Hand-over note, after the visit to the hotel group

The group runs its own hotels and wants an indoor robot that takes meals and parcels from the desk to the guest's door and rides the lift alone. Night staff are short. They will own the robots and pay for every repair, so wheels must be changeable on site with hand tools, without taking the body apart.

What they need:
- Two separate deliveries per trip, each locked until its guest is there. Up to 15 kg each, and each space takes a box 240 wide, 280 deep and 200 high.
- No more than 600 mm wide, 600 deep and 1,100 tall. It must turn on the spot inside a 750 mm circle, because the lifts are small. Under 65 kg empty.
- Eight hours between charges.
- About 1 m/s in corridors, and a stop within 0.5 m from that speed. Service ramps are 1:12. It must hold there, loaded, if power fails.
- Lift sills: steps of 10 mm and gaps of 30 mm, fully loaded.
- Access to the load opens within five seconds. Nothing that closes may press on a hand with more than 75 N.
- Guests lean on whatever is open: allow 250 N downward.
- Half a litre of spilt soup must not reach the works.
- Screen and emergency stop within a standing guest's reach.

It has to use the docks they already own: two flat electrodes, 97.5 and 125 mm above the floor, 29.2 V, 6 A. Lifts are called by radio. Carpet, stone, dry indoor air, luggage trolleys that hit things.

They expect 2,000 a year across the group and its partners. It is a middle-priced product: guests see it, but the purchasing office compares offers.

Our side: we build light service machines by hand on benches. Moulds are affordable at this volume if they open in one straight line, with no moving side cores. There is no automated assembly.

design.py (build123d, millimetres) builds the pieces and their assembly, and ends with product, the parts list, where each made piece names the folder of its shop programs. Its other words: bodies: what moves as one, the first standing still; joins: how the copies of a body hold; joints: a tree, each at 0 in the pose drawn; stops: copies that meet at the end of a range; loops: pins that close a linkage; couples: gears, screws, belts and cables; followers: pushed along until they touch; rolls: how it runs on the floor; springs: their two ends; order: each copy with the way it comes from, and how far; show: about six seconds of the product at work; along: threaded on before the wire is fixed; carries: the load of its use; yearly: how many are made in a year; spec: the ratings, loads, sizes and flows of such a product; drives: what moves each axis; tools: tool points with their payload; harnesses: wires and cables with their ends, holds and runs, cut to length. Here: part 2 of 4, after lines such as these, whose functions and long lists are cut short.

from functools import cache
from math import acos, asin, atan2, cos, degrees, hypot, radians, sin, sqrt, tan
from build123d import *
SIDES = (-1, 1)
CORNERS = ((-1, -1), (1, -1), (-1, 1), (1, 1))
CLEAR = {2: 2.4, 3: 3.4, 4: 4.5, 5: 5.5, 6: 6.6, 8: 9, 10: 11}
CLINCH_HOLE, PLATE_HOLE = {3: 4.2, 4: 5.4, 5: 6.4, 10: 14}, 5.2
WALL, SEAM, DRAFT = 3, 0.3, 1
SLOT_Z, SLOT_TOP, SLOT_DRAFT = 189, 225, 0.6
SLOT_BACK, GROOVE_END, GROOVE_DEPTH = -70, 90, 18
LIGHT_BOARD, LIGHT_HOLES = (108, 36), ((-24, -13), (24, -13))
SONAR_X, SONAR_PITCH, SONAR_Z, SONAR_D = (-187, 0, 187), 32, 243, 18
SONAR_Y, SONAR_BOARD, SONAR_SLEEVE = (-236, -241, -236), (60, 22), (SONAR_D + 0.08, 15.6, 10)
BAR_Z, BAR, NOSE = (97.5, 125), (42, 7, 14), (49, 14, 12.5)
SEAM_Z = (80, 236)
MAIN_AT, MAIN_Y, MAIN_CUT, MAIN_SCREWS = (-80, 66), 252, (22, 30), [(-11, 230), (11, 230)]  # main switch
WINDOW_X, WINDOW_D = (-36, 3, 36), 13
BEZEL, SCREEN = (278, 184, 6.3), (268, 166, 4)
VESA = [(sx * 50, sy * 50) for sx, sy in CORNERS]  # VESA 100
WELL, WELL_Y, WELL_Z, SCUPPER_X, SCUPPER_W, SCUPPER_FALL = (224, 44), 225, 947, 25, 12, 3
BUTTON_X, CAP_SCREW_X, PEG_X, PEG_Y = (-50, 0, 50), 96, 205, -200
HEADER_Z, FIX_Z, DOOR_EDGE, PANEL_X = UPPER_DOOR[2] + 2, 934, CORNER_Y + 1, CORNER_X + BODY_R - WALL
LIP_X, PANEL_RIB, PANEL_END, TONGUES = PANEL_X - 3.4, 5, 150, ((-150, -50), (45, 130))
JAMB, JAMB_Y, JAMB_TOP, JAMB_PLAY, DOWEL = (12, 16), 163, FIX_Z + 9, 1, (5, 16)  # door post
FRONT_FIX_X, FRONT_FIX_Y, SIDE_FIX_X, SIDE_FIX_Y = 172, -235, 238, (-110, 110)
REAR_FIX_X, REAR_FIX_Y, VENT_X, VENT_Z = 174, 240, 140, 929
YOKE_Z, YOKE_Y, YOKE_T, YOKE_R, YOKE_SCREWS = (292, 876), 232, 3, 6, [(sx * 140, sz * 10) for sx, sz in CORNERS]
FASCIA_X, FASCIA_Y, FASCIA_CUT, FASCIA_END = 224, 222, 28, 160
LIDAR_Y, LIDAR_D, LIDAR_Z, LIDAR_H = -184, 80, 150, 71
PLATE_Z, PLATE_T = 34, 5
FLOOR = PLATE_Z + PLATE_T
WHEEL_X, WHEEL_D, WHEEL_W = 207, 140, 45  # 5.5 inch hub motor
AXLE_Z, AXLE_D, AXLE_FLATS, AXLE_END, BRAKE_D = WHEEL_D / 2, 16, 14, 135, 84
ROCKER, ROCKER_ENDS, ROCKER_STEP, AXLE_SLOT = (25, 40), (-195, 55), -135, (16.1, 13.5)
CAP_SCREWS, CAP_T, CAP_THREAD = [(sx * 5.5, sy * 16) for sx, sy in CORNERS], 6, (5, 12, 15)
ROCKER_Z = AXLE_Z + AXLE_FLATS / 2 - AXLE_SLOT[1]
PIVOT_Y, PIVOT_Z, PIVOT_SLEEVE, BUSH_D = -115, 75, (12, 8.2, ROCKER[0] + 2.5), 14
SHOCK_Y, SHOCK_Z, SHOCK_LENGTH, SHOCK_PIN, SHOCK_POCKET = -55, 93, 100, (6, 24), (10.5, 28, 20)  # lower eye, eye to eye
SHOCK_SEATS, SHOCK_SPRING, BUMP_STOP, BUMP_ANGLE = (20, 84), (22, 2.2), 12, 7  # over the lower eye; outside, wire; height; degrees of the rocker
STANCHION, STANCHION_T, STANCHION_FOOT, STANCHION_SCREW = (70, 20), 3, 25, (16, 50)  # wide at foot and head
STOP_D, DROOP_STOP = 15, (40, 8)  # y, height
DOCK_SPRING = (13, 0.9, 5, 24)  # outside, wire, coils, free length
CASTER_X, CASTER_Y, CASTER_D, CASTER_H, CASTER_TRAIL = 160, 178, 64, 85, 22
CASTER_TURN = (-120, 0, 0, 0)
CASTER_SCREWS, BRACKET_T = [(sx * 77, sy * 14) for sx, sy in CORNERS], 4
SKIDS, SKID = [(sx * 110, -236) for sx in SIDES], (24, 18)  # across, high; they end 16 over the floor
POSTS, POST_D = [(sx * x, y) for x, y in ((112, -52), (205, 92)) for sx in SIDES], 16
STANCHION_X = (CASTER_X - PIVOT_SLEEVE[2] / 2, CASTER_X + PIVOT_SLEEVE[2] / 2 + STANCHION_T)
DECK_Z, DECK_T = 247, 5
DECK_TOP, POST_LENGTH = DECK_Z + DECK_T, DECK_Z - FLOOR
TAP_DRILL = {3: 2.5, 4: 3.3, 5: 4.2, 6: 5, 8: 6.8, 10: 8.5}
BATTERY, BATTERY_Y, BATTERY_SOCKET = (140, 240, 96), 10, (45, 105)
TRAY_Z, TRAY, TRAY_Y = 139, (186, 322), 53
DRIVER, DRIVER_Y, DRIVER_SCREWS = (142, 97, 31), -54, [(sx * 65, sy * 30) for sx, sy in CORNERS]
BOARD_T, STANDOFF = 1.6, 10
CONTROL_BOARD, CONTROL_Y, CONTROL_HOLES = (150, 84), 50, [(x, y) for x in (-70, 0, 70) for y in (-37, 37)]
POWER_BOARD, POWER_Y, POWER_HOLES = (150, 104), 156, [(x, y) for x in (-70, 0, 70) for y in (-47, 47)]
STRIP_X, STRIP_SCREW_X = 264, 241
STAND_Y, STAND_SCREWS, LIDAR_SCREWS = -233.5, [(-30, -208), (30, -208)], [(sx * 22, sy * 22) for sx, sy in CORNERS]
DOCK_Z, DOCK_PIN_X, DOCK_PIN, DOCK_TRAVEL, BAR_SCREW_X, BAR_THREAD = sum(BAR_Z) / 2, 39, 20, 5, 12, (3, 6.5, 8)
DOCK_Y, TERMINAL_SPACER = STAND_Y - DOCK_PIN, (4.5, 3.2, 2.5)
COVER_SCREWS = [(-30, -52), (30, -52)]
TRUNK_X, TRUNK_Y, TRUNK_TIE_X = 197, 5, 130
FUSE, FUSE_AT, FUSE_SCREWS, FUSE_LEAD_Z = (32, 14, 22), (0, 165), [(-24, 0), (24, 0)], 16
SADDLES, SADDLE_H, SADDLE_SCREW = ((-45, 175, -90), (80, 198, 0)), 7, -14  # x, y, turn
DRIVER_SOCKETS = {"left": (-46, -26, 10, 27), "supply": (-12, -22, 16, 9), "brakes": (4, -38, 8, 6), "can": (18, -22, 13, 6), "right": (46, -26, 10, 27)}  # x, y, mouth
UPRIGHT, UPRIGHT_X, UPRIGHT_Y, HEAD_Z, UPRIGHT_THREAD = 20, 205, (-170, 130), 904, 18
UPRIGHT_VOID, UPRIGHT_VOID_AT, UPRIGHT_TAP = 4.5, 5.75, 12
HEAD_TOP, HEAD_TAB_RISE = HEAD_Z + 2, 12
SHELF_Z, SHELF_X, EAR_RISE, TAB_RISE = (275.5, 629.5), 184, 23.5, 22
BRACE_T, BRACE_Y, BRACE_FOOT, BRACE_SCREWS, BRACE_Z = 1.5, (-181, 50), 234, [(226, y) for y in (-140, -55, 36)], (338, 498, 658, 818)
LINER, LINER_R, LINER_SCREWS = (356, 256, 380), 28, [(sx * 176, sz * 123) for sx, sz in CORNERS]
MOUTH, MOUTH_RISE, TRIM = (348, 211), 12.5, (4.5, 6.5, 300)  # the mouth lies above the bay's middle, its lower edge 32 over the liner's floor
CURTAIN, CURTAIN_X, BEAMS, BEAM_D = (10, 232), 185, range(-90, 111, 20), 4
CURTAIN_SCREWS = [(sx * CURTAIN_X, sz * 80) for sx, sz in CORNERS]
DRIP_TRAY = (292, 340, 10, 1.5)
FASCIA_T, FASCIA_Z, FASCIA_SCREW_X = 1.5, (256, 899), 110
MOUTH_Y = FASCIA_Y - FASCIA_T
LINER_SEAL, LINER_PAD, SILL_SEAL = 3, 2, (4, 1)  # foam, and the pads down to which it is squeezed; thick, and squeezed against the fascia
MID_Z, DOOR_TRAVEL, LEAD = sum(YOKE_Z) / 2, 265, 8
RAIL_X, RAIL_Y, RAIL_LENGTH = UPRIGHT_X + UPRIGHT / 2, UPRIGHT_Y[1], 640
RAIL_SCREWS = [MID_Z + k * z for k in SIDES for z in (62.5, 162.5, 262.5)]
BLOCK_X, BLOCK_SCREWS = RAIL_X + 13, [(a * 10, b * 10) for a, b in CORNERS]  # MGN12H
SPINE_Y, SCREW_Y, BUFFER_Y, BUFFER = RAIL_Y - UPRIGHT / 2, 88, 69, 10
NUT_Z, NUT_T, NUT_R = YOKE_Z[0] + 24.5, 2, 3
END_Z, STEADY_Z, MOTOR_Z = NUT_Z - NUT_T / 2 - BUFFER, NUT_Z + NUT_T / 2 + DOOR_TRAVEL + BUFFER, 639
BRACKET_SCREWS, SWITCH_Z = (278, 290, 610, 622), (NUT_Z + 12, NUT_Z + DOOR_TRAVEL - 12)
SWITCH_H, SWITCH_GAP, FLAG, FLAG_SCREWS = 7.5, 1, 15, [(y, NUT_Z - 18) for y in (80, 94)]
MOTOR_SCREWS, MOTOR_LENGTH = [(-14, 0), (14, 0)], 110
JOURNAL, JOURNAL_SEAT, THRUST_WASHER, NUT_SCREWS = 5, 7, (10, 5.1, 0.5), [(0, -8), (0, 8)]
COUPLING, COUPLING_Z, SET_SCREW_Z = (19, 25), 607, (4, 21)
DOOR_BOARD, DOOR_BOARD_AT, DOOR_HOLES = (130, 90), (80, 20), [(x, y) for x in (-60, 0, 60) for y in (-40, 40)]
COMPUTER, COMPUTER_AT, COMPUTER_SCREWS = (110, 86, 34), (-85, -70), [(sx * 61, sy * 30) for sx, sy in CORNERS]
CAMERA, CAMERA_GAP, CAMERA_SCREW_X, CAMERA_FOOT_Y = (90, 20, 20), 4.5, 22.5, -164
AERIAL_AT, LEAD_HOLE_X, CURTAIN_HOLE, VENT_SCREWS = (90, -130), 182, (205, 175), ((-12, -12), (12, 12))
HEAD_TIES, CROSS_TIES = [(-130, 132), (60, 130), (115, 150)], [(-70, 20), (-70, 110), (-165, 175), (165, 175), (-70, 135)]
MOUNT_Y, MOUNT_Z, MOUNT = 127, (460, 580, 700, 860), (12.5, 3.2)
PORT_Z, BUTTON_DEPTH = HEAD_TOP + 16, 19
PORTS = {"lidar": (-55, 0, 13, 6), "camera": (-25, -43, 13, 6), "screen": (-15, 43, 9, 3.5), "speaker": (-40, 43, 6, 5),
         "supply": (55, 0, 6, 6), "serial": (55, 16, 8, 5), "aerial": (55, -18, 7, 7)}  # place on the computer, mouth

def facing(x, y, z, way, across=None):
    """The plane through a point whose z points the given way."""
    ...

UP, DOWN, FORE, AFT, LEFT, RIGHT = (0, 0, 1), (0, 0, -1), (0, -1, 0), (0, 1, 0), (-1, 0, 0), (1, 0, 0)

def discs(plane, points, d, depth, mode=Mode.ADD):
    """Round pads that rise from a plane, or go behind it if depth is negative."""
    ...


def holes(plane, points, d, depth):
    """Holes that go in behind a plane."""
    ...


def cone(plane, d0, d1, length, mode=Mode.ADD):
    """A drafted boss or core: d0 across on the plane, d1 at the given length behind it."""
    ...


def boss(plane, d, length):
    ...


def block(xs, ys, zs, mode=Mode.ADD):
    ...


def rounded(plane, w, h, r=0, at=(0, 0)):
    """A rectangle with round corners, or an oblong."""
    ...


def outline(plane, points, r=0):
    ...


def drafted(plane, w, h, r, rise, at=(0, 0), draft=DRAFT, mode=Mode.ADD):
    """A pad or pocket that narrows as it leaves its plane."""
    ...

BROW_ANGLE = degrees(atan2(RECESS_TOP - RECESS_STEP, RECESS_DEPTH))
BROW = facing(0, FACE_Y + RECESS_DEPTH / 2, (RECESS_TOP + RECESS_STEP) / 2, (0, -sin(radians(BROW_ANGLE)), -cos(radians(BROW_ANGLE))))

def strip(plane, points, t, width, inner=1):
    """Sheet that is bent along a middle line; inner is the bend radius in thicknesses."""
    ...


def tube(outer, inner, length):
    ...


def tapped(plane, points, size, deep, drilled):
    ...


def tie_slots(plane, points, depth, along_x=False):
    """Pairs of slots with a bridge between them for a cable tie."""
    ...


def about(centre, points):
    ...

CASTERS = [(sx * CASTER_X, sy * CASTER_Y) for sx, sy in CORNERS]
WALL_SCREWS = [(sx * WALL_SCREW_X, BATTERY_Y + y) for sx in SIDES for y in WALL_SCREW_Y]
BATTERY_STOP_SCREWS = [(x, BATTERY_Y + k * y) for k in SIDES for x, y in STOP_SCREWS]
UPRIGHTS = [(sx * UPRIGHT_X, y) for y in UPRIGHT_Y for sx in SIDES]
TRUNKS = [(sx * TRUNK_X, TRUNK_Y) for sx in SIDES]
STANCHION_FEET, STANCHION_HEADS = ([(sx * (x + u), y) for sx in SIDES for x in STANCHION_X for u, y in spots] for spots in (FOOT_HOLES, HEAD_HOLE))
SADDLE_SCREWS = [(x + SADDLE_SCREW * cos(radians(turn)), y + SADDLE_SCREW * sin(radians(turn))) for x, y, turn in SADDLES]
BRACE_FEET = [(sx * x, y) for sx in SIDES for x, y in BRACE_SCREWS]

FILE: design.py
def make_seam_strip():
    x, tip = STRIP_X - 1, STRIP_SCREW_X - 7
    with BuildPart() as p:
        strip(Plane.XZ, [(tip, FLOOR + 1), (x, FLOOR + 1), (x, DECK_Z - 1), (tip, DECK_Z - 1)], 2, 28)
        holes(Plane.XY.offset(DECK_Z), [(STRIP_SCREW_X, 0)], CLINCH_HOLE[4], POST_LENGTH)
        holes(Plane.YZ.offset(STRIP_X), [(0, z) for z in SEAM_Z], CLINCH_HOLE[4], 2)
    return p.part


def make_lidar_stand():
    y, front = STAND_Y + 1.5, Plane.XZ.offset(-STAND_Y)
    with BuildPart() as p:
        strip(Plane.YZ, [(y + 38, FLOOR + 1.5), (y, FLOOR + 1.5), (y, LIDAR_Z - 1.5), (LIDAR_Y + 34, LIDAR_Z - 1.5)], 3, 100)
        holes(Plane.XY.offset(FLOOR + 3), STAND_SCREWS, CLEAR[5], 3)
        holes(Plane.XY.offset(LIDAR_Z), about((0, LIDAR_Y), LIDAR_SCREWS), CLEAR[3], 3)
        holes(front, [(k * DOCK_PIN_X, DOCK_Z) for k in SIDES], 5.1, 3)
        holes(front, [(0, DOCK_Z)], 8.2, 3)
    return p.part


def make_slot_cover():
    y, z = SLOT_BACK + WALL + 1.25, SLOT_Z - WALL - 0.25
    with BuildPart() as p:
        strip(Plane.YZ, [(LIDAR_Y + 8, z), (y, z), (y, DECK_Z - 0.75), (y + 22, DECK_Z - 0.75)], 1.5, 96)
        holes(Plane.XY.offset(SLOT_Z), [(0, LIDAR_Y)], LIDAR_D + 2, 6)
        holes(Plane.XY.offset(DECK_Z), COVER_SCREWS, CLEAR[4], 1.5)
    return p.part


BAR_SCREWS = [(k * BAR_SCREW_X, z - DOCK_Z) for z in BAR_Z for k in SIDES]


def make_contact_carrier():
    """Its z points out of the robot; the two noses show round the charging bars."""
    with BuildPart() as p:
        extrude(rounded(Plane.XY, 96, 48, 8), amount=-2.5)
        for z in BAR_Z:
            drafted(Plane.XY, *NOSE[:2], 8, NOSE[2], (0, z - DOCK_Z))
            drafted(Plane.XY.offset(NOSE[2]), BAR[0] + 0.7, BAR[1] + 0.7, 8, -NOSE[2], (0, z - DOCK_Z), mode=Mode.SUBTRACT)
        tips = [facing(k * DOCK_PIN_X, 0, DOCK_TRAVEL - DOCK_PIN, DOWN) for k in SIDES]
        for tip in tips:  # guide bosses; one bore is oblong, for shrinkage and swelling
            boss(tip, 10.4, DOCK_PIN - DOCK_TRAVEL - 1)
        cone(tips[0], 6.6, 6.3, DOCK_PIN - DOCK_TRAVEL, Mode.SUBTRACT)
        drafted(tips[1], 8, 6.6, 4, DOCK_TRAVEL - DOCK_PIN, draft=0.6, mode=Mode.SUBTRACT)
        holes(Plane.XY, BAR_SCREWS, TERMINAL_SPACER[0] + 0.2, TERMINAL_SPACER[2])
    return p.part


def make_charging_bar():
    with BuildPart() as p:
        extrude(rounded(Plane.XY, *BAR[:2], 8), amount=BAR[2])
        tapped(facing(0, 0, 0, DOWN), [(k * BAR_SCREW_X, 0) for k in SIDES], *BAR_THREAD)
    return p.part


def make_dock_spring():
    return tube(DOCK_SPRING[0], DOCK_SPRING[0] - 2 * DOCK_SPRING[1], DOCK_PIN - 2.5)


# ---------------------------------------------------------------- cabinet


def upright_section():
    with BuildSketch(Plane.XY.offset(DECK_TOP)) as s:
        RectangleRounded(UPRIGHT, UPRIGHT, 1)
        Circle(TAP_DRILL[6] / 2, mode=Mode.SUBTRACT)
        with GridLocations(2 * UPRIGHT_VOID_AT, 2 * UPRIGHT_VOID_AT, 2, 2):
            RectangleRounded(UPRIGHT_VOID, UPRIGHT_VOID, 1, mode=Mode.SUBTRACT)
    return s.sketch


def upright_bar():
    """The extrusion on the right, with its end threads and those for the shelves."""
    extrude(upright_section(), amount=HEAD_Z - DECK_TOP)
    for end in (facing(0, 0, DECK_TOP, DOWN), Plane.XY.offset(HEAD_Z)):
        holes(end, [(0, 0)], 6, UPRIGHT_THREAD)
    for z in SHELF_Z:
        tapped(facing(-UPRIGHT / 2, 0, z + EAR_RISE, LEFT), [(0, 0)], 5, UPRIGHT_TAP, UPRIGHT_TAP + 2)


def make_front_upright():
    with BuildPart() as p:
        upright_bar()
        tapped(Plane.YZ.offset(UPRIGHT / 2), [(0, z) for z in BRACE_Z], 5, UPRIGHT_TAP, UPRIGHT_TAP + 2)
    return p.part


def make_side_brace():
    """A shear wall between deck, front upright and head plate; its two long flanges back the side panel."""
    t, x, (front, rear) = BRACE_T, RAIL_X + BRACE_T / 2, BRACE_Y
    middle, web = (DECK_TOP + HEAD_Z) / 2, Plane.YZ.offset(RAIL_X + BRACE_T)
    with BuildPart() as p:
        strip(Plane.XY.offset(middle), [(LIP_X - SEAM, front + t / 2), (x, front + t / 2), (x, rear - t / 2), (PANEL_X - PANEL_RIB - SEAM, rear - t / 2)], t, HEAD_Z - DECK_TOP - 10)
        strip(Plane.XZ.offset(-(front + rear) / 2), [(BRACE_FOOT, DECK_TOP + t / 2), (x, DECK_TOP + t / 2), (x, HEAD_Z - t / 2), (BRACE_FOOT, HEAD_Z - t / 2)], t, rear - front - 10)
        holes(web, [(UPRIGHT_Y[0], z) for z in BRACE_Z], CLEAR[5], t)
        holes(Plane.XY.offset(HEAD_Z), BRACE_SCREWS, CLINCH_HOLE[4], HEAD_Z - DECK_TOP)
        holes(web, [(-45, middle + 230 * k) for k in (-1, 0, 1)], 100, t)  # hand holes
    return p.part


SWITCH_SEATS = [facing(0, k * UPRIGHT / 2, MID_Z + k * (MID_Z - z), (0, k, 0)) for k in SIDES for z in SWITCH_Z]
BRACKET_HOLES = [MID_Z + k * (MID_Z - z) for k in SIDES for z in BRACKET_SCREWS]


def make_rear_upright():
    with BuildPart() as p:
        upright_bar()
        holes(Plane.YZ.offset(UPRIGHT / 2), [(0, z) for z in RAIL_SCREWS], 3, UPRIGHT / 2)
        holes(Plane.XZ.offset(UPRIGHT / 2), [(0, z) for z in BRACKET_HOLES], CLEAR[4], UPRIGHT)
        for seat in SWITCH_SEATS:
            holes(seat, [(0, 0)], 3, UPRIGHT / 2)
    return p.part


def make_shelf():
    with BuildPart() as p:
        strip(Plane.YZ, [(FRONT_FIX_Y + 1, TAB_RISE + 9), (FRONT_FIX_Y + 1, -1), (MOUTH_Y - 1, -1), (MOUTH_Y - 1, -21)], 2, 2 * SHELF_X)
        strip(Plane.XZ.offset(50), [(-SHELF_X - 5, -21), (-SHELF_X - 5, -1), (SHELF_X + 5, -1), (SHELF_X + 5, -21)], 2, 200)
        x = UPRIGHT_X - UPRIGHT / 2 - 1
        for y in UPRIGHT_Y:
            strip(Plane.XZ.offset(-y), [(-x, EAR_RISE + 9), (-x, -1), (x, -1), (x, EAR_RISE + 9)], 2, UPRIGHT - 1)
        holes(Plane.YZ.offset(UPRIGHT_X), [(y, EAR_RISE) for y in UPRIGHT_Y], CLEAR[5], 2 * UPRIGHT_X)
        holes(Plane.YZ.offset(UPRIGHT_X), [(TRUNK_Y + 4.5 * k, -13) for k in SIDES], 4.5, 2 * UPRIGHT_X)
        holes(Plane.XZ.offset(-FRONT_FIX_Y), [(k * FRONT_FIX_X, TAB_RISE) for k in SIDES], PLATE_HOLE, 2)  # room for the front shell's shrinkage
        holes(Plane.XZ.offset(2 - MOUTH_Y), [(k * FASCIA_SCREW_X, -13) for k in SIDES], CLINCH_HOLE[4], 2)
    return p.part


def make_head_plate():
    top, half = Plane.XY.offset(2), [(222, -220), (232, -150), (232, 176), (192, 234)]
    with BuildPart() as p:
        extrude(outline(Plane.XY, half + [(-x, y) for x, y in half[::-1]], 6), amount=2)
        x, high = SIDE_FIX_X - 1, FIX_Z - HEAD_Z + 9
        strip(Plane.XZ.offset(150 - JAMB_Y - 8), [(-x, high), (-x, 1), (x, 1), (x, high)], 2, 300)
        for k in SIDES:
            strip(Plane.YZ.offset(k * FRONT_FIX_X), [(FRONT_FIX_Y + 1, HEAD_TAB_RISE + 11), (FRONT_FIX_Y + 1, 1), (-215, 1)], 2, 22)
            strip(Plane.YZ.offset(k * (VENT_X + 12)), [(REAR_FIX_Y - 1, high + 4), (REAR_FIX_Y - 1, 1), (225, 1)], 2, 62)
        rear, vents = Plane.XZ.offset(2 - REAR_FIX_Y), [(k * VENT_X, VENT_Z - HEAD_Z) for k in SIDES]
        holes(rear, vents, 25, 2)
        holes(rear, [v for c in vents for v in about(c, VENT_SCREWS)], CLEAR[3], 2)
        holes(rear, [(k * REAR_FIX_X, FIX_Z - HEAD_Z) for k in SIDES], PLATE_HOLE, 2)
        holes(Plane.XZ.offset(-FRONT_FIX_Y), [(k * FRONT_FIX_X, HEAD_TAB_RISE + 2) for k in SIDES], PLATE_HOLE, 2)
        for k in SIDES:
            holes(Plane.YZ.offset(k * x + 1), [(y, FIX_Z - HEAD_Z) for y in (*SIDE_FIX_Y, JAMB_Y)], CLEAR[4], 2)
        holes(top, UPRIGHTS, CLEAR[6], 2)
        holes(top, TRUNKS, 28, 2)
        holes(top, SMALL_GROMMETS, 16, 2)
        holes(top, [(k * CAP_SCREW_X, WELL_Y) for k in SIDES] + BRACE_FEET, CLEAR[4], 2)
        holes(top, HEAD_NUTS, CLINCH_HOLE[4], 2)
        holes(top, about(DOOR_BOARD_AT, DOOR_HOLES), CLINCH_HOLE[3], 2)
        tie_slots(top, HEAD_TIES, 2)
        tie_slots(top, CROSS_TIES, 2, along_x=True)
    return p.part


SMALL_GROMMETS = [(k * x, y) for x, y in ((PEG_X, PEG_Y), (LEAD_HOLE_X, RAIL_Y), CURTAIN_HOLE) for k in SIDES]
CAMERA_FEET = [(k * 18, CAMERA_FOOT_Y) for k in SIDES]
HEAD_NUTS = about(COMPUTER_AT, COMPUTER_SCREWS) + CAMERA_FEET
BAY_Z = [z + LINER[1] / 2 for z in SHELF_Z]
LINER_MOUTH = Plane.XY.rotated((DRAFT, 0, 0))  # the mouth leans by the draft, so that the floor lies level


def liner_form(t):
    """The tub, t under its outside; it is drawn along z."""
    w, h, deep = LINER
    less = t - WALL * tan(radians(DRAFT))
    with BuildPart() as p:
        extrude(rounded(facing(0, 0, WALL, DOWN), w - 2 * less, h - 2 * less, LINER_R - less), amount=deep + WALL - t, taper=DRAFT)
        fillet(p.faces().sort_by(Axis.Z)[0].edges(), 12 - t)
        split(bisect_by=LINER_MOUTH, keep=Keep.BOTTOM)
    return p.part


def liner_moulding():
    with BuildPart() as p:
        add(liner_form(0))
        extrude(rounded(LINER_MOUTH, LINER[0] + 26, LINER[1] - 1.4, 6), amount=-WALL)
        for spot in LINER_SCREWS + CURTAIN_SCREWS:  # the screws draw these pads against the fascia
            extrude(rounded(LINER_MOUTH, 6.4, 6.4, 0, spot), amount=LINER_PAD, taper=3)
        for u, v in LINER_SCREWS:
            cone(facing(*LINER_MOUTH.from_local_coords((u, v, 0)) - Vector(0, 0, 10), DOWN), 6, 6.3, 9)
            holes(facing(*LINER_MOUTH.from_local_coords((u, v, 0)) + Vector(0, 0, LINER_PAD + 1), UP), [(0, 0)], 2.3, LINER_PAD + 12)
        for u, v in CURTAIN_SCREWS:
            holes(facing(*LINER_MOUTH.from_local_coords((u, v, LINER_PAD + 1)), UP), [(0, 0)], 3.6, LINER_PAD + 5)
        add(liner_form(WALL), mode=Mode.SUBTRACT)
    return p.part


BEAM_HOLES = [Plane(LINER_MOUTH.location * facing(sx * LINER[0] / 2, v, -WALL - CURTAIN[0] / 2, (sx, 0, 0)).location) for sx in SIDES for v in BEAMS]


def make_liner():
    with BuildPart() as p:
        add(liner_moulding())
        for mouth in BEAM_HOLES:  # the light curtain looks through them
            holes(mouth, [(0, 0)], BEAM_D, 9)
    return p.part


def make_liner_gasket():
    w, h, _ = LINER
    with BuildPart() as p:
        extrude(rounded(Plane.XY, w + 4, h, LINER_R), amount=LINER_SEAL)
        extrude(rounded(Plane.XY, w - 8, h - 10, LINER_R - 5), amount=LINER_SEAL, mode=Mode.SUBTRACT)
    return p.part


def trim_section():
    """A channel that grips the fascia's edge; its back lies toward +y."""
    w, high, _ = TRIM
    back = (w - FASCIA_T) / 2
    with BuildSketch() as s:
        with Locations((0, back - high / 2)):
            Rectangle(w, high)
        fillet(s.vertices().group_by(Axis.Y)[-1], 2)
        Rectangle(FASCIA_T, high, align=(Align.CENTER, Align.MAX), mode=Mode.SUBTRACT)
    return s.sketch


def make_edge_trim():
    with BuildPart() as p:
        extrude(trim_section(), amount=TRIM[2] / 2, both=True)
    return p.part


def drip_form(t, past=0):
    """The dish, t under its outside."""
    w, length, high, _ = DRIP_TRAY
    with BuildPart() as p:
        grow = past * tan(radians(30)) - t / cos(radians(30))
        drafted(Plane.XY.offset(high + past), w + 2 * grow, length + 2 * grow, 25 + grow, t - high - past, draft=30)
        fillet(p.faces().sort_by(Axis.Z)[0].edges(), 6 - t)
    return p.part


def make_drip_tray():
    with BuildPart() as p:
        add(drip_form(0))
        add(drip_form(DRIP_TRAY[3], 2), mode=Mode.SUBTRACT)
    return p.part


def make_fascia():
    x, y, face = FASCIA_X - FASCIA_T / 2, FASCIA_Y - FASCIA_T / 2, Plane.XZ.offset(-MOUTH_Y)
    half = [(x, FASCIA_END), (x, y - FASCIA_CUT), (x - FASCIA_CUT, y)]
    with BuildPart() as p:
        strip(Plane.XY.offset(sum(FASCIA_Z) / 2), half + [(-u, v) for u, v in half[::-1]], FASCIA_T, FASCIA_Z[1] - FASCIA_Z[0])
        for z in BAY_Z:
            extrude(rounded(face, *MOUTH, LINER_R - 4, (0, z + MOUTH_RISE)), amount=-FASCIA_T, mode=Mode.SUBTRACT)
            holes(face, about((0, z), LINER_SCREWS + CURTAIN_SCREWS), CLEAR[3], FASCIA_T)
        holes(face, [(k * FASCIA_SCREW_X, z - 13) for z in SHELF_Z for k in SIDES], CLEAR[4], FASCIA_T)
    return p.part


def make_door_yoke():
    """Its arms spring by 1 mm under about 10 N, and so take up the spacing of the rails."""
    x, y = BLOCK_X + YOKE_T / 2, YOKE_Y - YOKE_T / 2
    half = [(x, RAIL_Y - 16), (x, y - 31), (x - 31, y)]
    with BuildPart() as p:
        strip(Plane.XY, half + [(-u, v) for u, v in half[::-1]], YOKE_T, 36, YOKE_R / YOKE_T)
        holes(Plane.YZ.offset(BLOCK_X + YOKE_T), about((RAIL_Y, 0), BLOCK_SCREWS), CLEAR[3], 2 * (BLOCK_X + YOKE_T))
        holes(Plane.XZ.offset(YOKE_T - YOKE_Y), YOKE_SCREWS, CLEAR[4], YOKE_T)
    return p.part


def make_nut_bracket():
    """It carries its door, and whatever rests on the open upper door, whose edge lies in front of that bay's sill."""
    x, near, far, top = BLOCK_X + YOKE_T + NUT_T / 2, BUFFER_Y - 8, SPINE_Y - 14, Plane.XY.offset(NUT_Z + NUT_T / 2)
    with BuildPart() as p:
        strip(Plane.XZ.offset(-(near + far) / 2), [(x, YOKE_Z[0] - 18), (x, NUT_Z), (UPRIGHT_X - 12, NUT_Z)], NUT_T, far - near, NUT_R / NUT_T)
        block((x - NUT_T / 2, x + NUT_T / 2), (far, RAIL_Y + 16), (YOKE_Z[0] - 18, YOKE_Z[0] + 16))
        fillet(p.edges().sort_by_distance((x, far, YOKE_Z[0] + 16))[0], NUT_R)
        holes(Plane.YZ.offset(x + NUT_T / 2), FLAG_SCREWS, 3, NUT_T)
        holes(Plane.YZ.offset(x + NUT_T / 2), about((RAIL_Y, YOKE_Z[0]), BLOCK_SCREWS), CLEAR[3], NUT_T)
        # the nut floats by 0.4 each way; its screws are tightened last, with the door run half open
        holes(top, [(UPRIGHT_X, SCREW_Y)], 11.2, NUT_T)
        extrude(rounded(top, 3.8, 20, 2, (UPRIGHT_X, SCREW_Y)), amount=-NUT_T, mode=Mode.SUBTRACT)
    return p.part


def make_switch_flag():
    """The end switches' standard target, 15 square, at 1 mm of their assured 2; its slots set the gap by 1 mm each way."""
    x, y, (near, z), (far, _) = BLOCK_X + YOKE_T + 1.5 * NUT_T, SPINE_Y - SWITCH_H - SWITCH_GAP - NUT_T / 2, *FLAG_SCREWS
    with BuildPart() as p:
        strip(Plane.XY.offset(NUT_Z), [(x, near - 7), (x, y), (UPRIGHT_X - FLAG / 2, y)], NUT_T, FLAG)
        block((x - NUT_T / 2, x + NUT_T / 2), (near - 7, far + 7), (z - 6, NUT_Z))
        for spot in FLAG_SCREWS:
            extrude(rounded(Plane.YZ.offset(x), CLEAR[3] + 2, CLEAR[3], 2, spot), amount=NUT_T, both=True, mode=Mode.SUBTRACT)
    return p.part


def drive_bracket_holes(top_z, screw_z):
    holes(Plane.XZ.offset(BRACKET_T - SPINE_Y), [(0, z) for z in screw_z], 4, BRACKET_T)
    holes(Plane.XY.offset(top_z), [(0, SCREW_Y)], JOURNAL_SEAT, BRACKET_T)
    holes(Plane.XY.offset(top_z), [(0, BUFFER_Y)], CLEAR[4], BRACKET_T)


def make_end_bracket():
    y, z = SPINE_Y - BRACKET_T / 2, END_Z - BRACKET_T / 2
    with BuildPart() as p:
        strip(Plane.YZ, [(y, BRACKET_SCREWS[0] - 7), (y, z), (BUFFER_Y - 7, z)], BRACKET_T, UPRIGHT)
        drive_bracket_holes(END_Z, BRACKET_SCREWS[:2])
    return p.part


def make_motor_bracket():
    top, y, low, high = Plane.XY.offset(MOTOR_Z), SPINE_Y - BRACKET_T / 2, STEADY_Z + BRACKET_T / 2, MOTOR_Z - BRACKET_T / 2
    with BuildPart() as p:
        strip(Plane.YZ, [(BUFFER_Y - 7, low), (y, low), (y, high), (SCREW_Y, high)], BRACKET_T, UPRIGHT)
        extrude(rounded(top, 42, 34, 6, (0, SCREW_Y)), amount=-BRACKET_T)
        # the motor floats by 0.5 each way, and is tightened in line with the lead screw
        holes(top, [(0, SCREW_Y)], 23, BRACKET_T)
        extrude(rounded(top, 32, 4, 2, (0, SCREW_Y)), amount=-BRACKET_T, mode=Mode.SUBTRACT)
        drive_bracket_holes(STEADY_Z + BRACKET_T, BRACKET_SCREWS[2:])
    return p.part


CAMERA_BACK = BROW.offset(-CAMERA_GAP - CAMERA[2])


def make_camera_bracket():
    tip = CAMERA_BACK.from_local_coords((0, 8, -1))
    knee = tip.Y + (tip.Z - HEAD_TOP - 1) / tan(radians(BROW_ANGLE))
    with BuildPart() as p:
        strip(Plane.YZ, [(tip.Y, tip.Z), (knee, HEAD_TOP + 1), (CAMERA_FOOT_Y + 9, HEAD_TOP + 1)], 2, 60)
        holes(CAMERA_BACK, [(k * CAMERA_SCREW_X, 0) for k in SIDES], CLEAR[3], 2)
        holes(Plane.XY.offset(HEAD_TOP + 2), CAMERA_FEET, CLEAR[4], 2)
    return p.part


# ---------------------------------------------------------------- boards


def bare_board(size, screws, pins=()):
    with BuildPart() as p:
        extrude(rounded(Plane.XY, *size, 2), amount=BOARD_T)
        holes(Plane.XY.offset(BOARD_T), screws, 3.2, BOARD_T)
        if pins:
            holes(Plane.XY.offset(BOARD_T), pins, 1.2, BOARD_T)
    return p.part


def make_power_board():
    return bare_board(POWER_BOARD, POWER_HOLES)


def make_control_board():
    return bare_board(CONTROL_BOARD, CONTROL_HOLES)


def make_door_board():
    return bare_board(DOOR_BOARD, DOOR_HOLES)


def make_light_board():
    return bare_board(LIGHT_BOARD, LIGHT_HOLES)


def make_sonar_board():
    return bare_board(SONAR_BOARD, [(0, 0)], [(a * SONAR_PITCH / 2, b * 5) for a, b in CORNERS])


# ---------------------------------------------------------------- bought parts

CENTRE = [(0, 0)]


def turned(points, axis=Axis.Z, plane=Plane.XZ):
    revolve(outline(plane, points), axis)


def hexagon(plane, flats, depth, mode=Mode.ADD):
    with BuildSketch(plane) as s:
        RegularPolygon(flats / 2, 6, major_radius=False)
    extrude(s.sketch, amount=depth, mode=mode)


def button_screw(d, length):
    head, high, key = {3: (5.7, 1.65, 2), 4: (7.6, 2.2, 2.5), 5: (9.5, 2.75, 3), 6: (10.5, 3.3, 4), 8: (14, 4.4, 5)}[d]
    with BuildPart() as p:
        turned([(0, -length), (d / 2, -length), (d / 2, 0), (head / 2, 0), (head / 2, 0.15 * high), (0.45 * head, 0.4 * high), (0.65 * key, high), (0, high)])
        hexagon(Plane.XY.offset(high), key, -0.6 * high, Mode.SUBTRACT)
    return p.part


def cap_screw(d, length, head, high, key):
    with BuildPart() as p:
        turned([(0, -length), (d / 2, -length), (d / 2, 0), (head / 2, 0), (head / 2, high), (0, high)])
        hexagon(Plane.XY.offset(high), key, -0.55 * high, Mode.SUBTRACT)
    return p.part


def make_tapping_screw():
    with BuildPart() as p:
        turned([(0, -9.5), (0.3, -9.5), (1.45, -7.2), (1.45, 0), (2.75, 0), (2.75, 1.4), (1.8, 2.4), (0, 2.4)])
        for w, h in ((3, 0.7), (0.7, 3)):
            extrude(rounded(Plane.XY.offset(2.4), w, h), amount=-1.3, mode=Mode.SUBTRACT)
    return p.part


def make_set_screw():
    with BuildPart() as p:
        turned([(0, -6), (1.5, -6), (2, -5.5), (2, 0), (0, 0)])
        hexagon(Plane.XY, 2, -2, Mode.SUBTRACT)
    return p.part


def make_shoulder_screw():
    with BuildPart() as p:
        add(cap_screw(5.98, DOCK_PIN, 10, 4.5, 3))
        discs(Plane.XY.offset(-DOCK_PIN), CENTRE, 5, -9.5)
    return p.part


def lock_nut(d):
    flats, body, high = {3: (5.5, 2.4, 4), 4: (7, 3.2, 5), 5: (8, 4.7, 6.2), 8: (13, 6.8, 9.2)}[d]
    with BuildPart() as p:
        hexagon(Plane.XY, flats, body)
        cone(Plane.XY.offset(high), 0.8 * flats, 0.94 * flats, high - body)
        holes(Plane.XY.offset(high), CENTRE, d, high)
    return p.part


def dowel_pin(d, length):
    with BuildPart() as p:
        discs(Plane.XY, CENTRE, d, length)
        chamfer(p.edges().filter_by(GeomType.CIRCLE), 0.5)
    return p.part


def thin_nut(d, flats, high):
    with BuildPart() as p:
        hexagon(Plane.XY, flats, high)
        holes(Plane.XY.offset(high), CENTRE, d, high)
    return p.part


def flanged(bore, d, length, flange, t):
    """A bush, clinch nut or insert: the flange stands on z = 0 and the shank goes down."""
    with BuildPart() as p:
        discs(Plane.XY, CENTRE, d, -length)
        if t:
            discs(Plane.XY, CENTRE, flange, t)
        holes(Plane.XY.offset(t), CENTRE, bore, length + t)
    return p.part


def grommet(bore, hole, panel):
    r, lip = hole / 2, 0.59 * hole
    with BuildPart() as p:
        turned([(bore / 2, -2), (lip, -2), (lip, 0), (r, 0), (r, panel), (lip, panel), (lip, panel + 2), (bore / 2, panel + 2)])
    return p.part

def make_hub_stator():
    """Its z runs outward along the axle from the middle of the wheel."""
    end, shoulder = AXLE_END - WHEEL_X, CASTER_X + ROCKER[0] / 2 - WHEEL_X
    with BuildPart() as p:
        turned([(0, end), (AXLE_D / 2, end), (AXLE_D / 2, -17.9), (17, -17.9), (17, -3), (32, -3), (32, -13), (48, -13), (48, 13), (32, 13), (32, 3), (17, 3), (17, 17.9), (AXLE_D / 2, 17.9), (AXLE_D / 2, 20), (0, 20)])
        for k in SIDES:
            block((-10, 10), (k * AXLE_FLATS / 2, k * 10), (end, shoulder), Mode.SUBTRACT)
        discs(Plane.XY.offset(shoulder + 1), CENTRE, BRAKE_D, -WHEEL_W / 2 - shoulder - 1.5)  # the brake's magnet; its disc lies in the hub
    return p.part


def make_hub_rotor():
    r, w, bore = WHEEL_D / 2, WHEEL_W / 2, AXLE_D / 2 + 0.05
    with BuildPart() as p:
        turned([(bore, -w), (20, -w), (24, 1.5 - w), (55, 1.5 - w), (56, -w), (r, -w), (r, w), (56, w), (55, w - 1.5), (24, w - 1.5), (20, w), (0, w), (0, 20.5), (bore, 20.5), (bore, 18), (48.5, 18), (48.5, -18), (bore, -18)])
        fillet([e for e in p.edges().filter_by(GeomType.CIRCLE) if e.radius > r - 1], 8)
    return p.part


def shock_stroke(angle):
    """How far a shock absorber closes when its rocker lifts the hub motor by this angle."""
    eye = Vector(0, SHOCK_Y - PIVOT_Y, SHOCK_Z - PIVOT_Z)
    return SHOCK_LENGTH - (eye + Vector(0, 0, SHOCK_LENGTH) - eye.rotate(Axis.X, angle)).length


def make_shock_body():
    """The body and rod of a shock absorber have their origin in its lower eye."""
    mouth, seat, eye = SHOCK_SEATS[0] + BUMP_STOP + shock_stroke(BUMP_ANGLE), SHOCK_SEATS[1], PIVOT_SLEEVE[2] - 0.4
    with BuildPart() as p:
        turned([(3.03, mouth), (8, mouth), (8, seat), (12, seat), (12, seat + 4), (6, seat + 4), (6, SHOCK_LENGTH), (0, SHOCK_LENGTH), (0, seat), (6, seat), (6, mouth + 8), (3.03, mouth + 8)])
        discs(Plane.YZ.offset(eye / 2), [(0, SHOCK_LENGTH)], 18, -eye)
        holes(Plane.YZ.offset(eye / 2), [(0, SHOCK_LENGTH)], PIVOT_SLEEVE[0] + 0.06, eye)
    return p.part


def make_shock_rod():
    seat, eye = SHOCK_SEATS[0], SHOCK_POCKET[0] - 0.5
    with BuildPart() as p:
        turned([(0, 0), (4, 0), (4, seat - 3), (12, seat - 3), (12, seat), (3, seat), (3, 58), (5.97, 58), (5.97, 64), (0, 64)])
        discs(Plane.YZ.offset(eye / 2), CENTRE, 14, -eye)
        holes(Plane.YZ.offset(eye / 2), CENTRE, SHOCK_PIN[0] + 0.06, eye)
    return p.part


def make_shock_spring():
    return tube(SHOCK_SPRING[0], SHOCK_SPRING[0] - 2 * SHOCK_SPRING[1], SHOCK_SEATS[1] - SHOCK_SEATS[0])


def make_caster_stem():
    with BuildPart() as p:
        turned([(0, -15), (9, -15), (9, -12.1), (6, -12.1), (6, -8.9), (20, -8.9), (20, -6), (5, -6), (5, 18), (0, 18)])
        hexagon(Plane.XY, 24, -6)
    return p.part


def make_caster_fork():
    axle = CASTER_D / 2 - CASTER_H
    with BuildPart() as p:
        discs(Plane.XY.offset(-9), CENTRE, 46, -3)
        for k in SIDES:
            extrude(outline(Plane.YZ.offset(k * 13.5), [(-16, -10), (17, -10), (CASTER_TRAIL + 9, axle - 8), (CASTER_TRAIL - 6, axle - 8)], 1), amount=1.25, both=True)
        discs(Plane.YZ.offset(-16.5), [(CASTER_TRAIL, axle)], 8, 33)
        holes(Plane.XY, CENTRE, 12.1, 13)
    return p.part


def make_caster_wheel():
    r = CASTER_D / 2
    with BuildPart() as p:
        turned([(4.05, -12.1), (9, -12.1), (10, -9), (22, -9), (23, -11), (r, -11), (r, 11), (23, 11), (22, 9), (10, 9), (9, 12.1), (4.05, 12.1)])
        fillet([e for e in p.edges().filter_by(GeomType.CIRCLE) if e.radius > r - 1], 5)
    return p.part


def make_battery():
    with BuildPart() as p:
        extrude(rounded(Plane.XY, *BATTERY[:2], 6), amount=BATTERY[2])
        extrude(rounded(facing(BATTERY_SOCKET[0], BATTERY[1] / 2, BATTERY_SOCKET[1] - FLOOR, AFT), 22, 12, 2), amount=3)
    return p.part


def make_fuse_holder():
    length, w, high = FUSE
    with BuildPart() as p:
        extrude(rounded(Plane.XY, length + 30, w, 4), amount=3)
        extrude(rounded(Plane.XY, length, w, 3), amount=high)
        drafted(Plane.XY.offset(high), length - 6, w - 3, 3, 12, draft=3)
        holes(Plane.XY.offset(3), FUSE_SCREWS, CLEAR[4], 3)
    return p.part


def make_tie_saddle():
    """It hangs under z = 0, and holds a lead that runs along y."""
    with BuildPart() as p:
        extrude(rounded(Plane.XY, 10 - SADDLE_SCREW, 10, 2, (SADDLE_SCREW / 2, 0)), amount=-2)
        extrude(rounded(Plane.XY, 6, 10), amount=-SADDLE_H)
        block((-4, 4), (-2.6, 2.6), (-2.5, 2 - SADDLE_H), Mode.SUBTRACT)
        holes(Plane.XY, [(SADDLE_SCREW, 0)], CLEAR[4], 2)
    return p.part


def port(name, centre=(0, 0), z=PORT_Z - HEAD_TOP):
    """The mouth of one of the computer's sockets."""
    u, v = PORTS[name][:2]
    way = (2 * u / COMPUTER[0], 0, 0) if 2 * abs(u) == COMPUTER[0] else (0, 2 * v / COMPUTER[1], 0)
    return facing(centre[0] + u, centre[1] + v, z, way)


def cased(size, flange, screws, sockets):
    """A finned box on a mounting flange."""
    with BuildPart() as p:
        extrude(rounded(Plane.XY, flange, size[1], 3), amount=2)
        extrude(rounded(Plane.XY, *size[:2], 3), amount=size[2])
        for k in range(-4, 5):
            extrude(rounded(Plane.XY.offset(size[2]), 4, 44, 0, (8 * k, -16)), amount=-4, mode=Mode.SUBTRACT)
        holes(Plane.XY.offset(2), screws, CLEAR[4], 2)
        for mouth, w, h in sockets:
            extrude(rounded(mouth, w, h, 1) - rounded(mouth, w - 2.5, h - 2.5), amount=-9, mode=Mode.SUBTRACT)
    return p.part


def make_servo_driver():
    sockets = [(facing(x, y - DRIVER_Y, DRIVER[2], UP), w, h) for x, y, w, h in DRIVER_SOCKETS.values()]
    return cased((DRIVER[0] - 26, *DRIVER[1:]), DRIVER[0], DRIVER_SCREWS, sockets)


def make_computer():
    return cased(COMPUTER, COMPUTER[0] + 24, COMPUTER_SCREWS, [(port(name), *PORTS[name][2:]) for name in PORTS])


def make_lidar():
    r = LIDAR_D / 2
    with BuildPart() as p:
        turned([(0, 0), (r, 0), (r, 40), (r - 3, 41), (r, LIDAR_H - 9), (r, LIDAR_H - 3), (r - 3, LIDAR_H), (0, LIDAR_H)])
        block((-10, 10), (30, r), (6, 22))  # socket
        holes(facing(0, 0, 0, DOWN), LIDAR_SCREWS, 3, 6)
    return p.part


def make_transducer():
    with BuildPart() as p:
        turned([(0, 0), (8, 0), (8, 10), (6.8, 10), (6.8, 9.2), (2.5, 9.2), (1.5, 10), (0, 10)])
        discs(Plane.XY, [(0, -5), (0, 5)], 1, -14)
    return p.part


def make_dock_switch():
    """Its z points out of the robot from the back of the stand's wall."""
    with BuildPart() as p:
        discs(Plane.XY, CENTRE, 14, -18)
        discs(Plane.XY, CENTRE, 8, 9)
        holes(Plane.XY.offset(9), CENTRE, 4.1, 12)
        holes(Plane.XY.offset(-3), CENTRE, 7, 7)
    return p.part


def make_dock_plunger():
    with BuildPart() as p:
        turned([(0, -5), (3.3, -5), (3.3, -3), (2, -3), (2, 19.7), (1.2, 20.5), (0, 20.5)])
    return p.part


def make_rail():
    """Its z points away from the upright, and its y along it."""
    spots = [(0, 25 * k + 12.5) for k in range(-13, 13)]
    with BuildPart() as p:
        extrude(rounded(Plane.XY, 12, RAIL_LENGTH), amount=8)
        for k in SIDES:
            block((k * 5, k * 6), (-RAIL_LENGTH / 2, RAIL_LENGTH / 2), (4.5, 6.5), Mode.SUBTRACT)
        holes(Plane.XY.offset(8), spots, 6, 4.5)
        holes(Plane.XY.offset(8), spots, 3.5, 8)
    return p.part


def make_carriage():
    with BuildPart() as p:
        block((-13.5, 13.5), (-22.7, 22.7), (3, 13))
        block((-6.04, 6.04), (-23, 23), (0, 8.04), Mode.SUBTRACT)
        for k in SIDES:
            block((k * 5.04, k * 7), (-22.7, 22.7), (4.54, 6.46))
        holes(Plane.XY.offset(13), BLOCK_SCREWS, 3, 3.5)
        holes(Plane.XY.offset(13), BLOCK_SCREWS, TAP_DRILL[3], 4.5)
    return p.part


def make_lead_screw():
    """Its shoulders bear on a thrust washer at each bush, with 0.2 of end play."""
    top, shoulder = COUPLING_Z + 9, 1.1 + THRUST_WASHER[2]
    with BuildPart() as p:
        discs(Plane.XY.offset(top), CENTRE, JOURNAL - 0.03, END_Z - BRACKET_T - 1 - top)
        chamfer(p.edges().filter_by(GeomType.CIRCLE), 0.4)
        discs(Plane.XY.offset(END_Z + shoulder), CENTRE, 7.96, STEADY_Z - END_Z - 2 * shoulder)
        block((2, 5), (-4, 4), (COUPLING_Z, top), Mode.SUBTRACT)
    return p.part


def make_coupling():
    d, length = COUPLING
    with BuildPart() as p:
        add(tube(d, JOURNAL, length))
        holes(Plane.XY.offset(length), CENTRE, 8, length - 9)
        holes(Plane.YZ.offset(d / 2), [(0, z) for z in SET_SCREW_Z], 4, d / 2)
        with Locations(*((0, 0, length / 2 - 0.25 + 2.5 * k) for k in (-1, 0, 1))):
            add(Solid.make_cylinder(d, 0.5) - Solid.make_cylinder(d / 2 - 2, 0.5), mode=Mode.SUBTRACT)
    return p.part


def make_lead_nut():
    """The short Tr8 flanged nut: it stays clear of the thrust washers while a buffer is squeezed."""
    with BuildPart() as p:
        add(flanged(8.04, 10.2, 5, 22, 3.5))
        holes(Plane.XY.offset(3.5), NUT_SCREWS + [(v, u) for u, v in NUT_SCREWS], 3, 3.5)
    return p.part


def make_door_motor():
    with BuildPart() as p:
        turned([(4.03, -2), (11, -2), (11, 0), (18, 0), (18, 27), (17.5, 27), (17.5, 80), (16, 80), (16, MOTOR_LENGTH), (0, MOTOR_LENGTH), (0, 10.1), (6, 10.1), (6, 6.9), (4.03, 6.9)])
        holes(facing(0, 0, 0, DOWN), MOTOR_SCREWS, 3, 6)
    return p.part


def make_door_motor_shaft():
    with BuildPart() as p:
        turned([(0, -20), (3.5, -20), (3.98, -19.5), (3.98, 7), (5.9, 7), (5.9, 10), (0, 10)])
        block((3, 5), (-4, 4), (-20, -5), Mode.SUBTRACT)
    return p.part


def buffer(d, high):
    with BuildPart() as p:
        turned([(0, -10), (2, -10), (2, 0), (d / 2, 0), (d / 2, high - 1), (d / 2 - 1, high), (0, high)])
    return p.part


CURTAIN_THREADS = [(0, z) for x, z in CURTAIN_SCREWS if x > 0]


def make_curtain_strip(up=1):
    """Its z points away from the liner's flange, and its lenses along x; the sender stands with its y down."""
    w, length = CURTAIN
    with BuildPart() as p:
        extrude(rounded(Plane.XY, w, length, 1), amount=w)
        holes(Plane.YZ.offset(w / 2), [(up * v, w / 2) for v in BEAMS], 3, 0.5)
        holes(facing(0, 0, 0, DOWN), CURTAIN_THREADS, 3, 9)
    return p.part


def make_main_switch():
    w, h = MAIN_CUT
    with BuildPart() as p:
        extrude(rounded(Plane.XY, w + 3, h + 3, 1.5), amount=2)
        extrude(outline(Plane.YZ, [(-12, 2), (12, 2), (12, 3), (0, 4), (-12, 8)]), amount=9, both=True)
        extrude(rounded(Plane.XY, w - 0.2, h - 0.2, 1), amount=-20)
        for k in SIDES:  # snap arms and 6.3 tabs
            extrude(outline(Plane.YZ, [(k * (h / 2 - 1), -2), (k * (h / 2 + 0.5), -2), (k * (h / 2 - 1), -14)]), amount=4, both=True)
            block((k * 5.1, k * 5.9), (-3.15, 3.15), (-29, -20))
    return p.part


def make_end_switch():
    with BuildPart() as p:
        extrude(rounded(Plane.XY, 8, 25, 1, (0, -5.5)), amount=SWITCH_H)
        holes(Plane.XY.offset(SWITCH_H), CENTRE, 3.2, SWITCH_H)
        holes(Plane.XY.offset(SWITCH_H), CENTRE, 6.2, 3.5)
    return p.part


def make_depth_camera():
    with BuildPart() as p:
        extrude(rounded(Plane.XY, *CAMERA[:2], 4), amount=CAMERA[2])
        holes(Plane.XY.offset(CAMERA[2]), [(x, 0) for x in WINDOW_X], 9, 1)
        holes(facing(0, 0, 0, DOWN), [(k * CAMERA_SCREW_X, 0) for k in SIDES], 3, 5)
    return p.part


def make_touchscreen():
    with BuildPart() as p:
        extrude(rounded(Plane.XY, *SCREEN[:2], 5), amount=SCREEN[2])
        extrude(rounded(Plane.XY, SCREEN[0] - 14, SCREEN[1] - 14, 4), amount=-WALL)
        extrude(rounded(Plane.XY, 60, 40, 3, (0, -35)), amount=-14)
        holes(facing(0, 0, -WALL, DOWN), VESA, 4, 5)
    return p.part


def make_stop_button():
    with BuildPart() as p:
        turned([(0, -BUTTON_DEPTH), (7.4, -BUTTON_DEPTH), (7.4, -10), (8, -10), (8, 0), (11, 0), (11, 3), (7, 4), (7, 10), (14.5, 11), (14.5, 16), (10, 19), (0, 20)])
        extrude(rounded(Plane.XY.offset(-BUTTON_DEPTH), 10, 4.7), amount=5, mode=Mode.SUBTRACT)  # JST PH socket, 4 pins
    return p.part


def make_push_button():
    with BuildPart() as p:
        turned([(0, -BUTTON_DEPTH), (7.4, -BUTTON_DEPTH), (7.4, -10), (8, -10), (8, 0), (9.5, 0), (8.5, 1.8), (6.3, 1.8), (6.3, 1), (6, 1), (6, 2.5), (0, 2.5)])
        extrude(rounded(Plane.XY.offset(-BUTTON_DEPTH), 6, 4.7), amount=5, mode=Mode.SUBTRACT)  # JST PH socket, 2 pins
    return p.part


def make_fan():
    top = Plane.XY.offset(10)
    with BuildPart() as p:
        extrude(rounded(Plane.XY, 30, 30, 2.5), amount=10)
        holes(top, CENTRE, 28, 10)
        discs(Plane.XY, CENTRE, 14, 9)
        for w, h in ((29, 2), (2, 29)):
            extrude(rounded(Plane.XY, w, h), amount=2)
        holes(top, VENT_SCREWS, 3.2, 10)
    return p.part


def make_speaker():
    with BuildPart() as p:
        extrude(rounded(Plane.XY, 30, 30, 2.5), amount=4)
        cone(Plane.XY.offset(14), 18, 25, 10)
        cone(facing(0, 0, 0, DOWN), 25, 10, 3, Mode.SUBTRACT)
        holes(Plane.XY.offset(4), VENT_SCREWS, 3.2, 4)
    return p.part


def make_tie_mount():
    w, high = MOUNT
    with BuildPart() as p:
        extrude(rounded(Plane.XY, w, w, 1), amount=1)
        extrude(rounded(Plane.XY, 5, 7), amount=high)
        block((-3, 3), (-1.8, 1.8), (1, high - 1), Mode.SUBTRACT)
    return p.part


def make_aerial():
    with BuildPart() as p:
        turned([(0, 0), (23, 0), (23, 10), (19, 15), (0, 15)])
    return p.part


# ---------------------------------------------------------------- where each copy goes, in the order of assembly

PLACES, BODIES, JOINS, ORDER = {}, {"frame": []}, [], []
JOINTS, STOPS, LOOPS, SPRINGS, DRIVES, COUPLES = [], [], [], [], [], []
HOME, HALF_TURN = Location(), Rot(0, 0, 180)
TURNED_OVER = Pos(0, 0, MID_Z) * Rot(0, 180, 0) * Pos(0, 0, -MID_Z)
HANDS = (HALF_TURN, HOME)


def put(name, *places, body="frame"):
    """Places copies of a piece, and gives their names."""
    first = len(PLACES.setdefault(name, []))
    PLACES[name] += [at.location if isinstance(at, Plane) else at for at in places]
    names = [f"{name}-{first + k + 1}" for k in range(len(places))]
    BODIES.setdefault(body, []).extend(names)
    return names


def stood(name, way, level, points, frame=HOME, body="frame"):
    """Copies that point one way from a plane square to it; points give the other two coordinates."""
    k = [abs(v) for v in way].index(1)
    return put(name, *(frame * facing(*v[:k], level, *v[k:], way).location for v in points), body=body)


def step(names, way=UP, travel=60):
    return {"put": names, "from": [round(v, 4) for v in way], "travel": travel}


def driven_in(names, travel=14):
    """Steps for screws, bushes and the like, which come along their own axes."""
    ways = {}
    for copy in names:
        name, _, number = copy.rpartition("-")
        ways.setdefault(tuple(round(v, 4) for v in Plane(PLACES[name][int(number) - 1]).z_dir), []).append(copy)
    return [step(some, way, travel) for way, some in ways.items()]


def joined(names, host, how):
    JOINS.extend([name, host[0], how] for name in names)
    return names


def bench(name, first, steps):
    return {"group": name, "steps": [{"put": first}, *steps]}


def group(name, first, steps, way, travel):
    """A sub-assembly that is built on the bench, and the step that puts it in."""
    return [bench(name, first, steps), step(["@" + name], way, travel)]


def clinched(name, sheet, nuts):
    """A sheet part that gets its self-clinching nuts on the bench, and is then lowered in."""
    return group(name, sheet, driven_in(joined(nuts, sheet, "press"), 6), UP, 220)


def joint(name, kind, on, at, axis, **more):
    JOINTS.append({"name": name, "type": kind, "on": on, "moves": name, "at": list(at), "axis": list(axis), **more})


def swing(y, high):
    """How far a rocker turns until its underside meets the rim of the stop at y."""
    along, below = abs(y - PIVOT_Y) + STOP_D / 2 - 1, PIVOT_Z - FLOOR - high
    return round(degrees(acos((PIVOT_Z - ROCKER_Z) / hypot(along, below)) - atan2(along, below)), 1)


def caster(k, on):
    """The three parts of a caster whose stem is fast to the body named."""
    name, swivel = CASTER_NAMES[k], Pos(*CASTERS[k], CASTER_H) * Rot(0, 0, CASTER_TURN[k])
    hub = swivel * facing(0, CASTER_TRAIL, CASTER_D / 2 - CASTER_H, RIGHT).location
    joint(name + " swivel", "hinge", on, swivel.position, UP)
    joint(name + " caster", "hinge", name + " swivel", hub.position, Plane(hub).z_dir)
    return put("Caster stem", swivel, body=on) + put("Caster fork", swivel, body=name + " swivel") + put("Caster wheel", hub, body=name + " caster")


# Bottom plate and rockers. A rocker turns close behind its front caster, so that the body stands on 315 mm between the pivots and the rear casters.
# A quarter of the pivot's load and the spring of a shock absorber press the hub motor down: the driven wheels bear 230 N empty and 270 N laden,
# and keep the floor on a 15 mm step or at the foot of a 9 degree ramp. With the worst rated load the rear casters stay down in braking up to 2.6 m/s2 on the level,
# 1.8 down 1:12 and 1.0 down 9 degrees; the driver's stop ramp is 1.7, and 0.8 on ramps. Ramps are taken at 0.3 m/s, from which a stop pitches it by 1.5 degrees at most.
plate, CASTER_NAMES = put("Bottom plate", Pos(0, 0, PLATE_Z)), ("front left", "front right", "rear left", "rear right")
ORDER.append({"put": plate})
for name, spot in zip(("left skid", "right skid"), SKIDS):
    skid = stood("Skid", DOWN, PLATE_Z, [spot])
    ORDER += group(name, skid, driven_in(joined(stood("Insert", UP, PLATE_Z, [spot]), skid, "press")), DOWN, 60)
    ORDER += driven_in(stood("Screw M4x10", UP, FLOOR, [spot]))
for k, (name, sx, hand, piece) in enumerate(zip(("left", "right"), SIDES, HANDS, ("Left stanchion", "Stanchion"))):
    arm, x, out, inward, pivots = name + " rocker", sx * CASTER_X, (sx, 0, 0), (-sx, 0, 0), [(PIVOT_Y, PIVOT_Z), (SHOCK_Y, SHOCK_Z + SHOCK_LENGTH)]
    hub, under, cheek = hand * facing(WHEEL_X, 0, AXLE_Z, RIGHT).location, AXLE_Z - AXLE_FLATS / 2 - CAP_T, sx * (PIVOT_SLEEVE[2] / 2 + STANCHION_T)
    ends, barrel, rod, eye = [-swing(*DROOP_STOP), BUMP_ANGLE], name + " shock", name + " shock rod", (x, SHOCK_Y, SHOCK_Z)
    seats = [[x, SHOCK_Y, SHOCK_Z + z] for z in SHOCK_SEATS]
    joint(arm, "hinge", "frame", (x, *pivots[0]), RIGHT, range=ends, holds_by="load")
    joint(barrel, "hinge", "frame", (x, *pivots[1]), RIGHT)
    joint(rod, "slide", barrel, eye, UP)
    joint(name + " wheel", "hinge", arm, hub.position, RIGHT)
    rocker = put("Rocker", Pos(x, 0, ROCKER_Z), body=arm)
    bushes = joined([stood("Pivot bush", (j, 0, 0), x + j * ROCKER[0] / 2, pivots[:1], body=arm)[0] for j in SIDES], rocker, "press")
    shock = put("Bump stop", Pos(*seats[0]), body=rod) + put("Shock body", Pos(eye), body=barrel) + put("Shock rod", Pos(eye), body=rod) + put("Shock spring", Pos(*seats[0]), body=rod)
    pin = joined(stood("Shock pin", RIGHT, x - SHOCK_PIN[1] / 2, [eye[1:]], body=arm), rocker, "press")
    steps = [*driven_in(bushes, 20), step(shock), step(pin, out, 40), step(stood("Pivot sleeve", RIGHT, x - PIVOT_SLEEVE[2] / 2, pivots), out, 40)]
    for j, (which, at, way) in enumerate(zip(("inner", "outer"), STANCHION_X, (inward, out)), 2 * k):
        stanchion = put(piece, Pos(sx * at, 0))
        nuts = stood("Clinch nut M5", UP, FLOOR + STANCHION_T, STANCHION_FEET[2 * j:2 * j + 2]) + stood("Clinch nut M5", DOWN, DECK_Z - STANCHION_T, [STANCHION_HEADS[j]])
        steps += group(f"{name} {which} stanchion", stanchion, driven_in(joined(nuts, stanchion, "press"), 6), way, 70)
    steps += [*driven_in(stood("Screw M8x45", out, x + cheek, pivots), 50), *driven_in(stood("Lock nut M8", inward, x - cheek, pivots), 20)]  # they clamp the sleeves, not what turns on them
    motor = put("Hub motor stator", hub, body=arm) + put("Hub motor rotor", hub, body=name + " wheel")
    steps += [step(caster(k, arm), DOWN), step(motor, DOWN, 130), step(put("Axle cap", Pos(x, 0, under), body=arm), DOWN, 70),
              *driven_in(stood("Screw M5x16", DOWN, under, about((x, 0), CAP_SCREWS), body=arm), 20)]  # 1.6 N m
    pad = stood("Droop stop", UP, FLOOR, [(x, DROOP_STOP[0])])
    ORDER += [*driven_in(pad), *group(arm, rocker, steps, UP, 130), *driven_in(stood("Screw M5x10", DOWN, PLATE_Z, STANCHION_FEET[4 * k:4 * k + 4]))]
    STOPS += [{"joint": arm, "at": at, "between": between} for at, between in zip(ends, (rocker + pad, shock[:2]))]
    LOOPS.append({"between": [rod, arm], "at": list(eye), "axis": list(RIGHT)})
    SPRINGS.append({"copy": shock[-1], "from": [rod, seats[0]], "to": [barrel, seats[1]]})
    DRIVES.append({"joint": name + " wheel", "by": motor, "rated": 5, "peak": 9, "speed": 980, "brake": True})

# Rear casters, main switch, main fuse and posts
for k, (x, y) in enumerate(CASTERS[2:], 2):
    bracket = put("Caster bracket", Pos(x, y, FLOOR))
    nut = joined(stood("Caster nut", UP, CASTER_H + BRACKET_T, [(x, y)]), bracket, "press")
    ORDER += group(CASTER_NAMES[k] + " caster", bracket, [*driven_in(nut), step(caster(k, "frame"), DOWN)], UP, 110)
    ORDER += driven_in(stood("Screw M5x10", UP, FLOOR + BRACKET_T, about((x, y), CASTER_SCREWS)))
bracket, spots = put("Switch bracket", Pos(MAIN_AT[0], 0)), about((MAIN_AT[0], 0), MAIN_SCREWS)
ORDER += group("main switch", bracket, [*driven_in(joined(stood("Clinch nut", UP, FLOOR + 2, spots), bracket, "press"), 6),
                                        step(joined(stood("Main switch", AFT, MAIN_Y, [MAIN_AT]), bracket, "snap"), AFT)], UP, 110)
ORDER += [step(stood("Fuse holder", UP, FLOOR, [FUSE_AT])), *driven_in(stood("Screw M4x10", DOWN, PLATE_Z, spots) + stood("Screw M4x8", UP, FLOOR + 3, about(FUSE_AT, FUSE_SCREWS)))]
ORDER += [step(stood("Post", UP, FLOOR, POSTS), UP, 220), *driven_in(stood("Screw M8x20", DOWN, PLATE_Z, POSTS), 24)]

# Battery box, and the tray that is its lid
battery_ends = [Pos(0, BATTERY_Y, FLOOR) * hand for hand in HANDS]
for name, place, spots in zip(("left wall", "right wall"), battery_ends, (WALL_SCREWS[:2], WALL_SCREWS[2:])):
    ORDER += clinched(name, put("Battery wall", place), stood("Clinch nut", UP, FLOOR + 2, spots) + stood("Clinch nut", DOWN, TRAY_Z - 2, spots))
ORDER += driven_in(stood("Screw M4x10", DOWN, PLATE_Z, WALL_SCREWS))
ORDER += [step(put("Battery stop", *battery_ends), UP, 220), *driven_in(stood("Screw M4x6", UP, FLOOR + 2, BATTERY_STOP_SCREWS))]
ORDER.append(step(put("Battery", battery_ends[1]), UP, 220))
tray, BOARD_Z = put("Electronics tray", Pos(0, 0, TRAY_Z)), TRAY_Z + STANDOFF
board_screws, driver_screws = about((0, CONTROL_Y), CONTROL_HOLES) + about((0, POWER_Y), POWER_HOLES), about((0, DRIVER_Y), DRIVER_SCREWS)
ORDER += group("tray", tray, [
    step(joined(stood("Standoff", UP, TRAY_Z, board_screws) + stood("Clinch nut", DOWN, TRAY_Z, driver_screws), tray, "press"), DOWN, 14),
    step(joined(stood("Clinch nut", UP, TRAY_Z + 2, SADDLE_SCREWS), tray, "press"), UP, 14),
    step(put("Tie saddle", *(Pos(x, y, TRAY_Z) * Rot(0, 0, turn) for x, y, turn in SADDLES)), DOWN), *driven_in(stood("Screw M4x6", DOWN, TRAY_Z - 2, SADDLE_SCREWS)),
    step(joined(put("Battery pad", Pos(0, BATTERY_Y, TRAY_Z - 6)), tray, "glue"), DOWN)], UP, 130)
ORDER += driven_in(stood("Screw M4x8", UP, TRAY_Z + 2, WALL_SCREWS))
ORDER.append(step(put("Servo driver", Pos(0, DRIVER_Y, TRAY_Z + 2)) + put("Control board", Pos(0, CONTROL_Y, BOARD_Z)) + put("Power board", Pos(0, POWER_Y, BOARD_Z)), UP, 120))
ORDER += driven_in(stood("Screw M4x6", UP, TRAY_Z + 4, driver_screws) + stood("Screw M3x6", UP, BOARD_Z + BOARD_T, board_screws))

# Lidar stand with the sprung charging contacts
dock, pins = "dock contacts", [(k * DOCK_PIN_X, DOCK_Z) for k in SIDES]
contacts, dock_springs = stood("Contact carrier", FORE, DOCK_Y, [(0, DOCK_Z)], body=dock), stood("Dock spring", FORE, STAND_Y, pins)
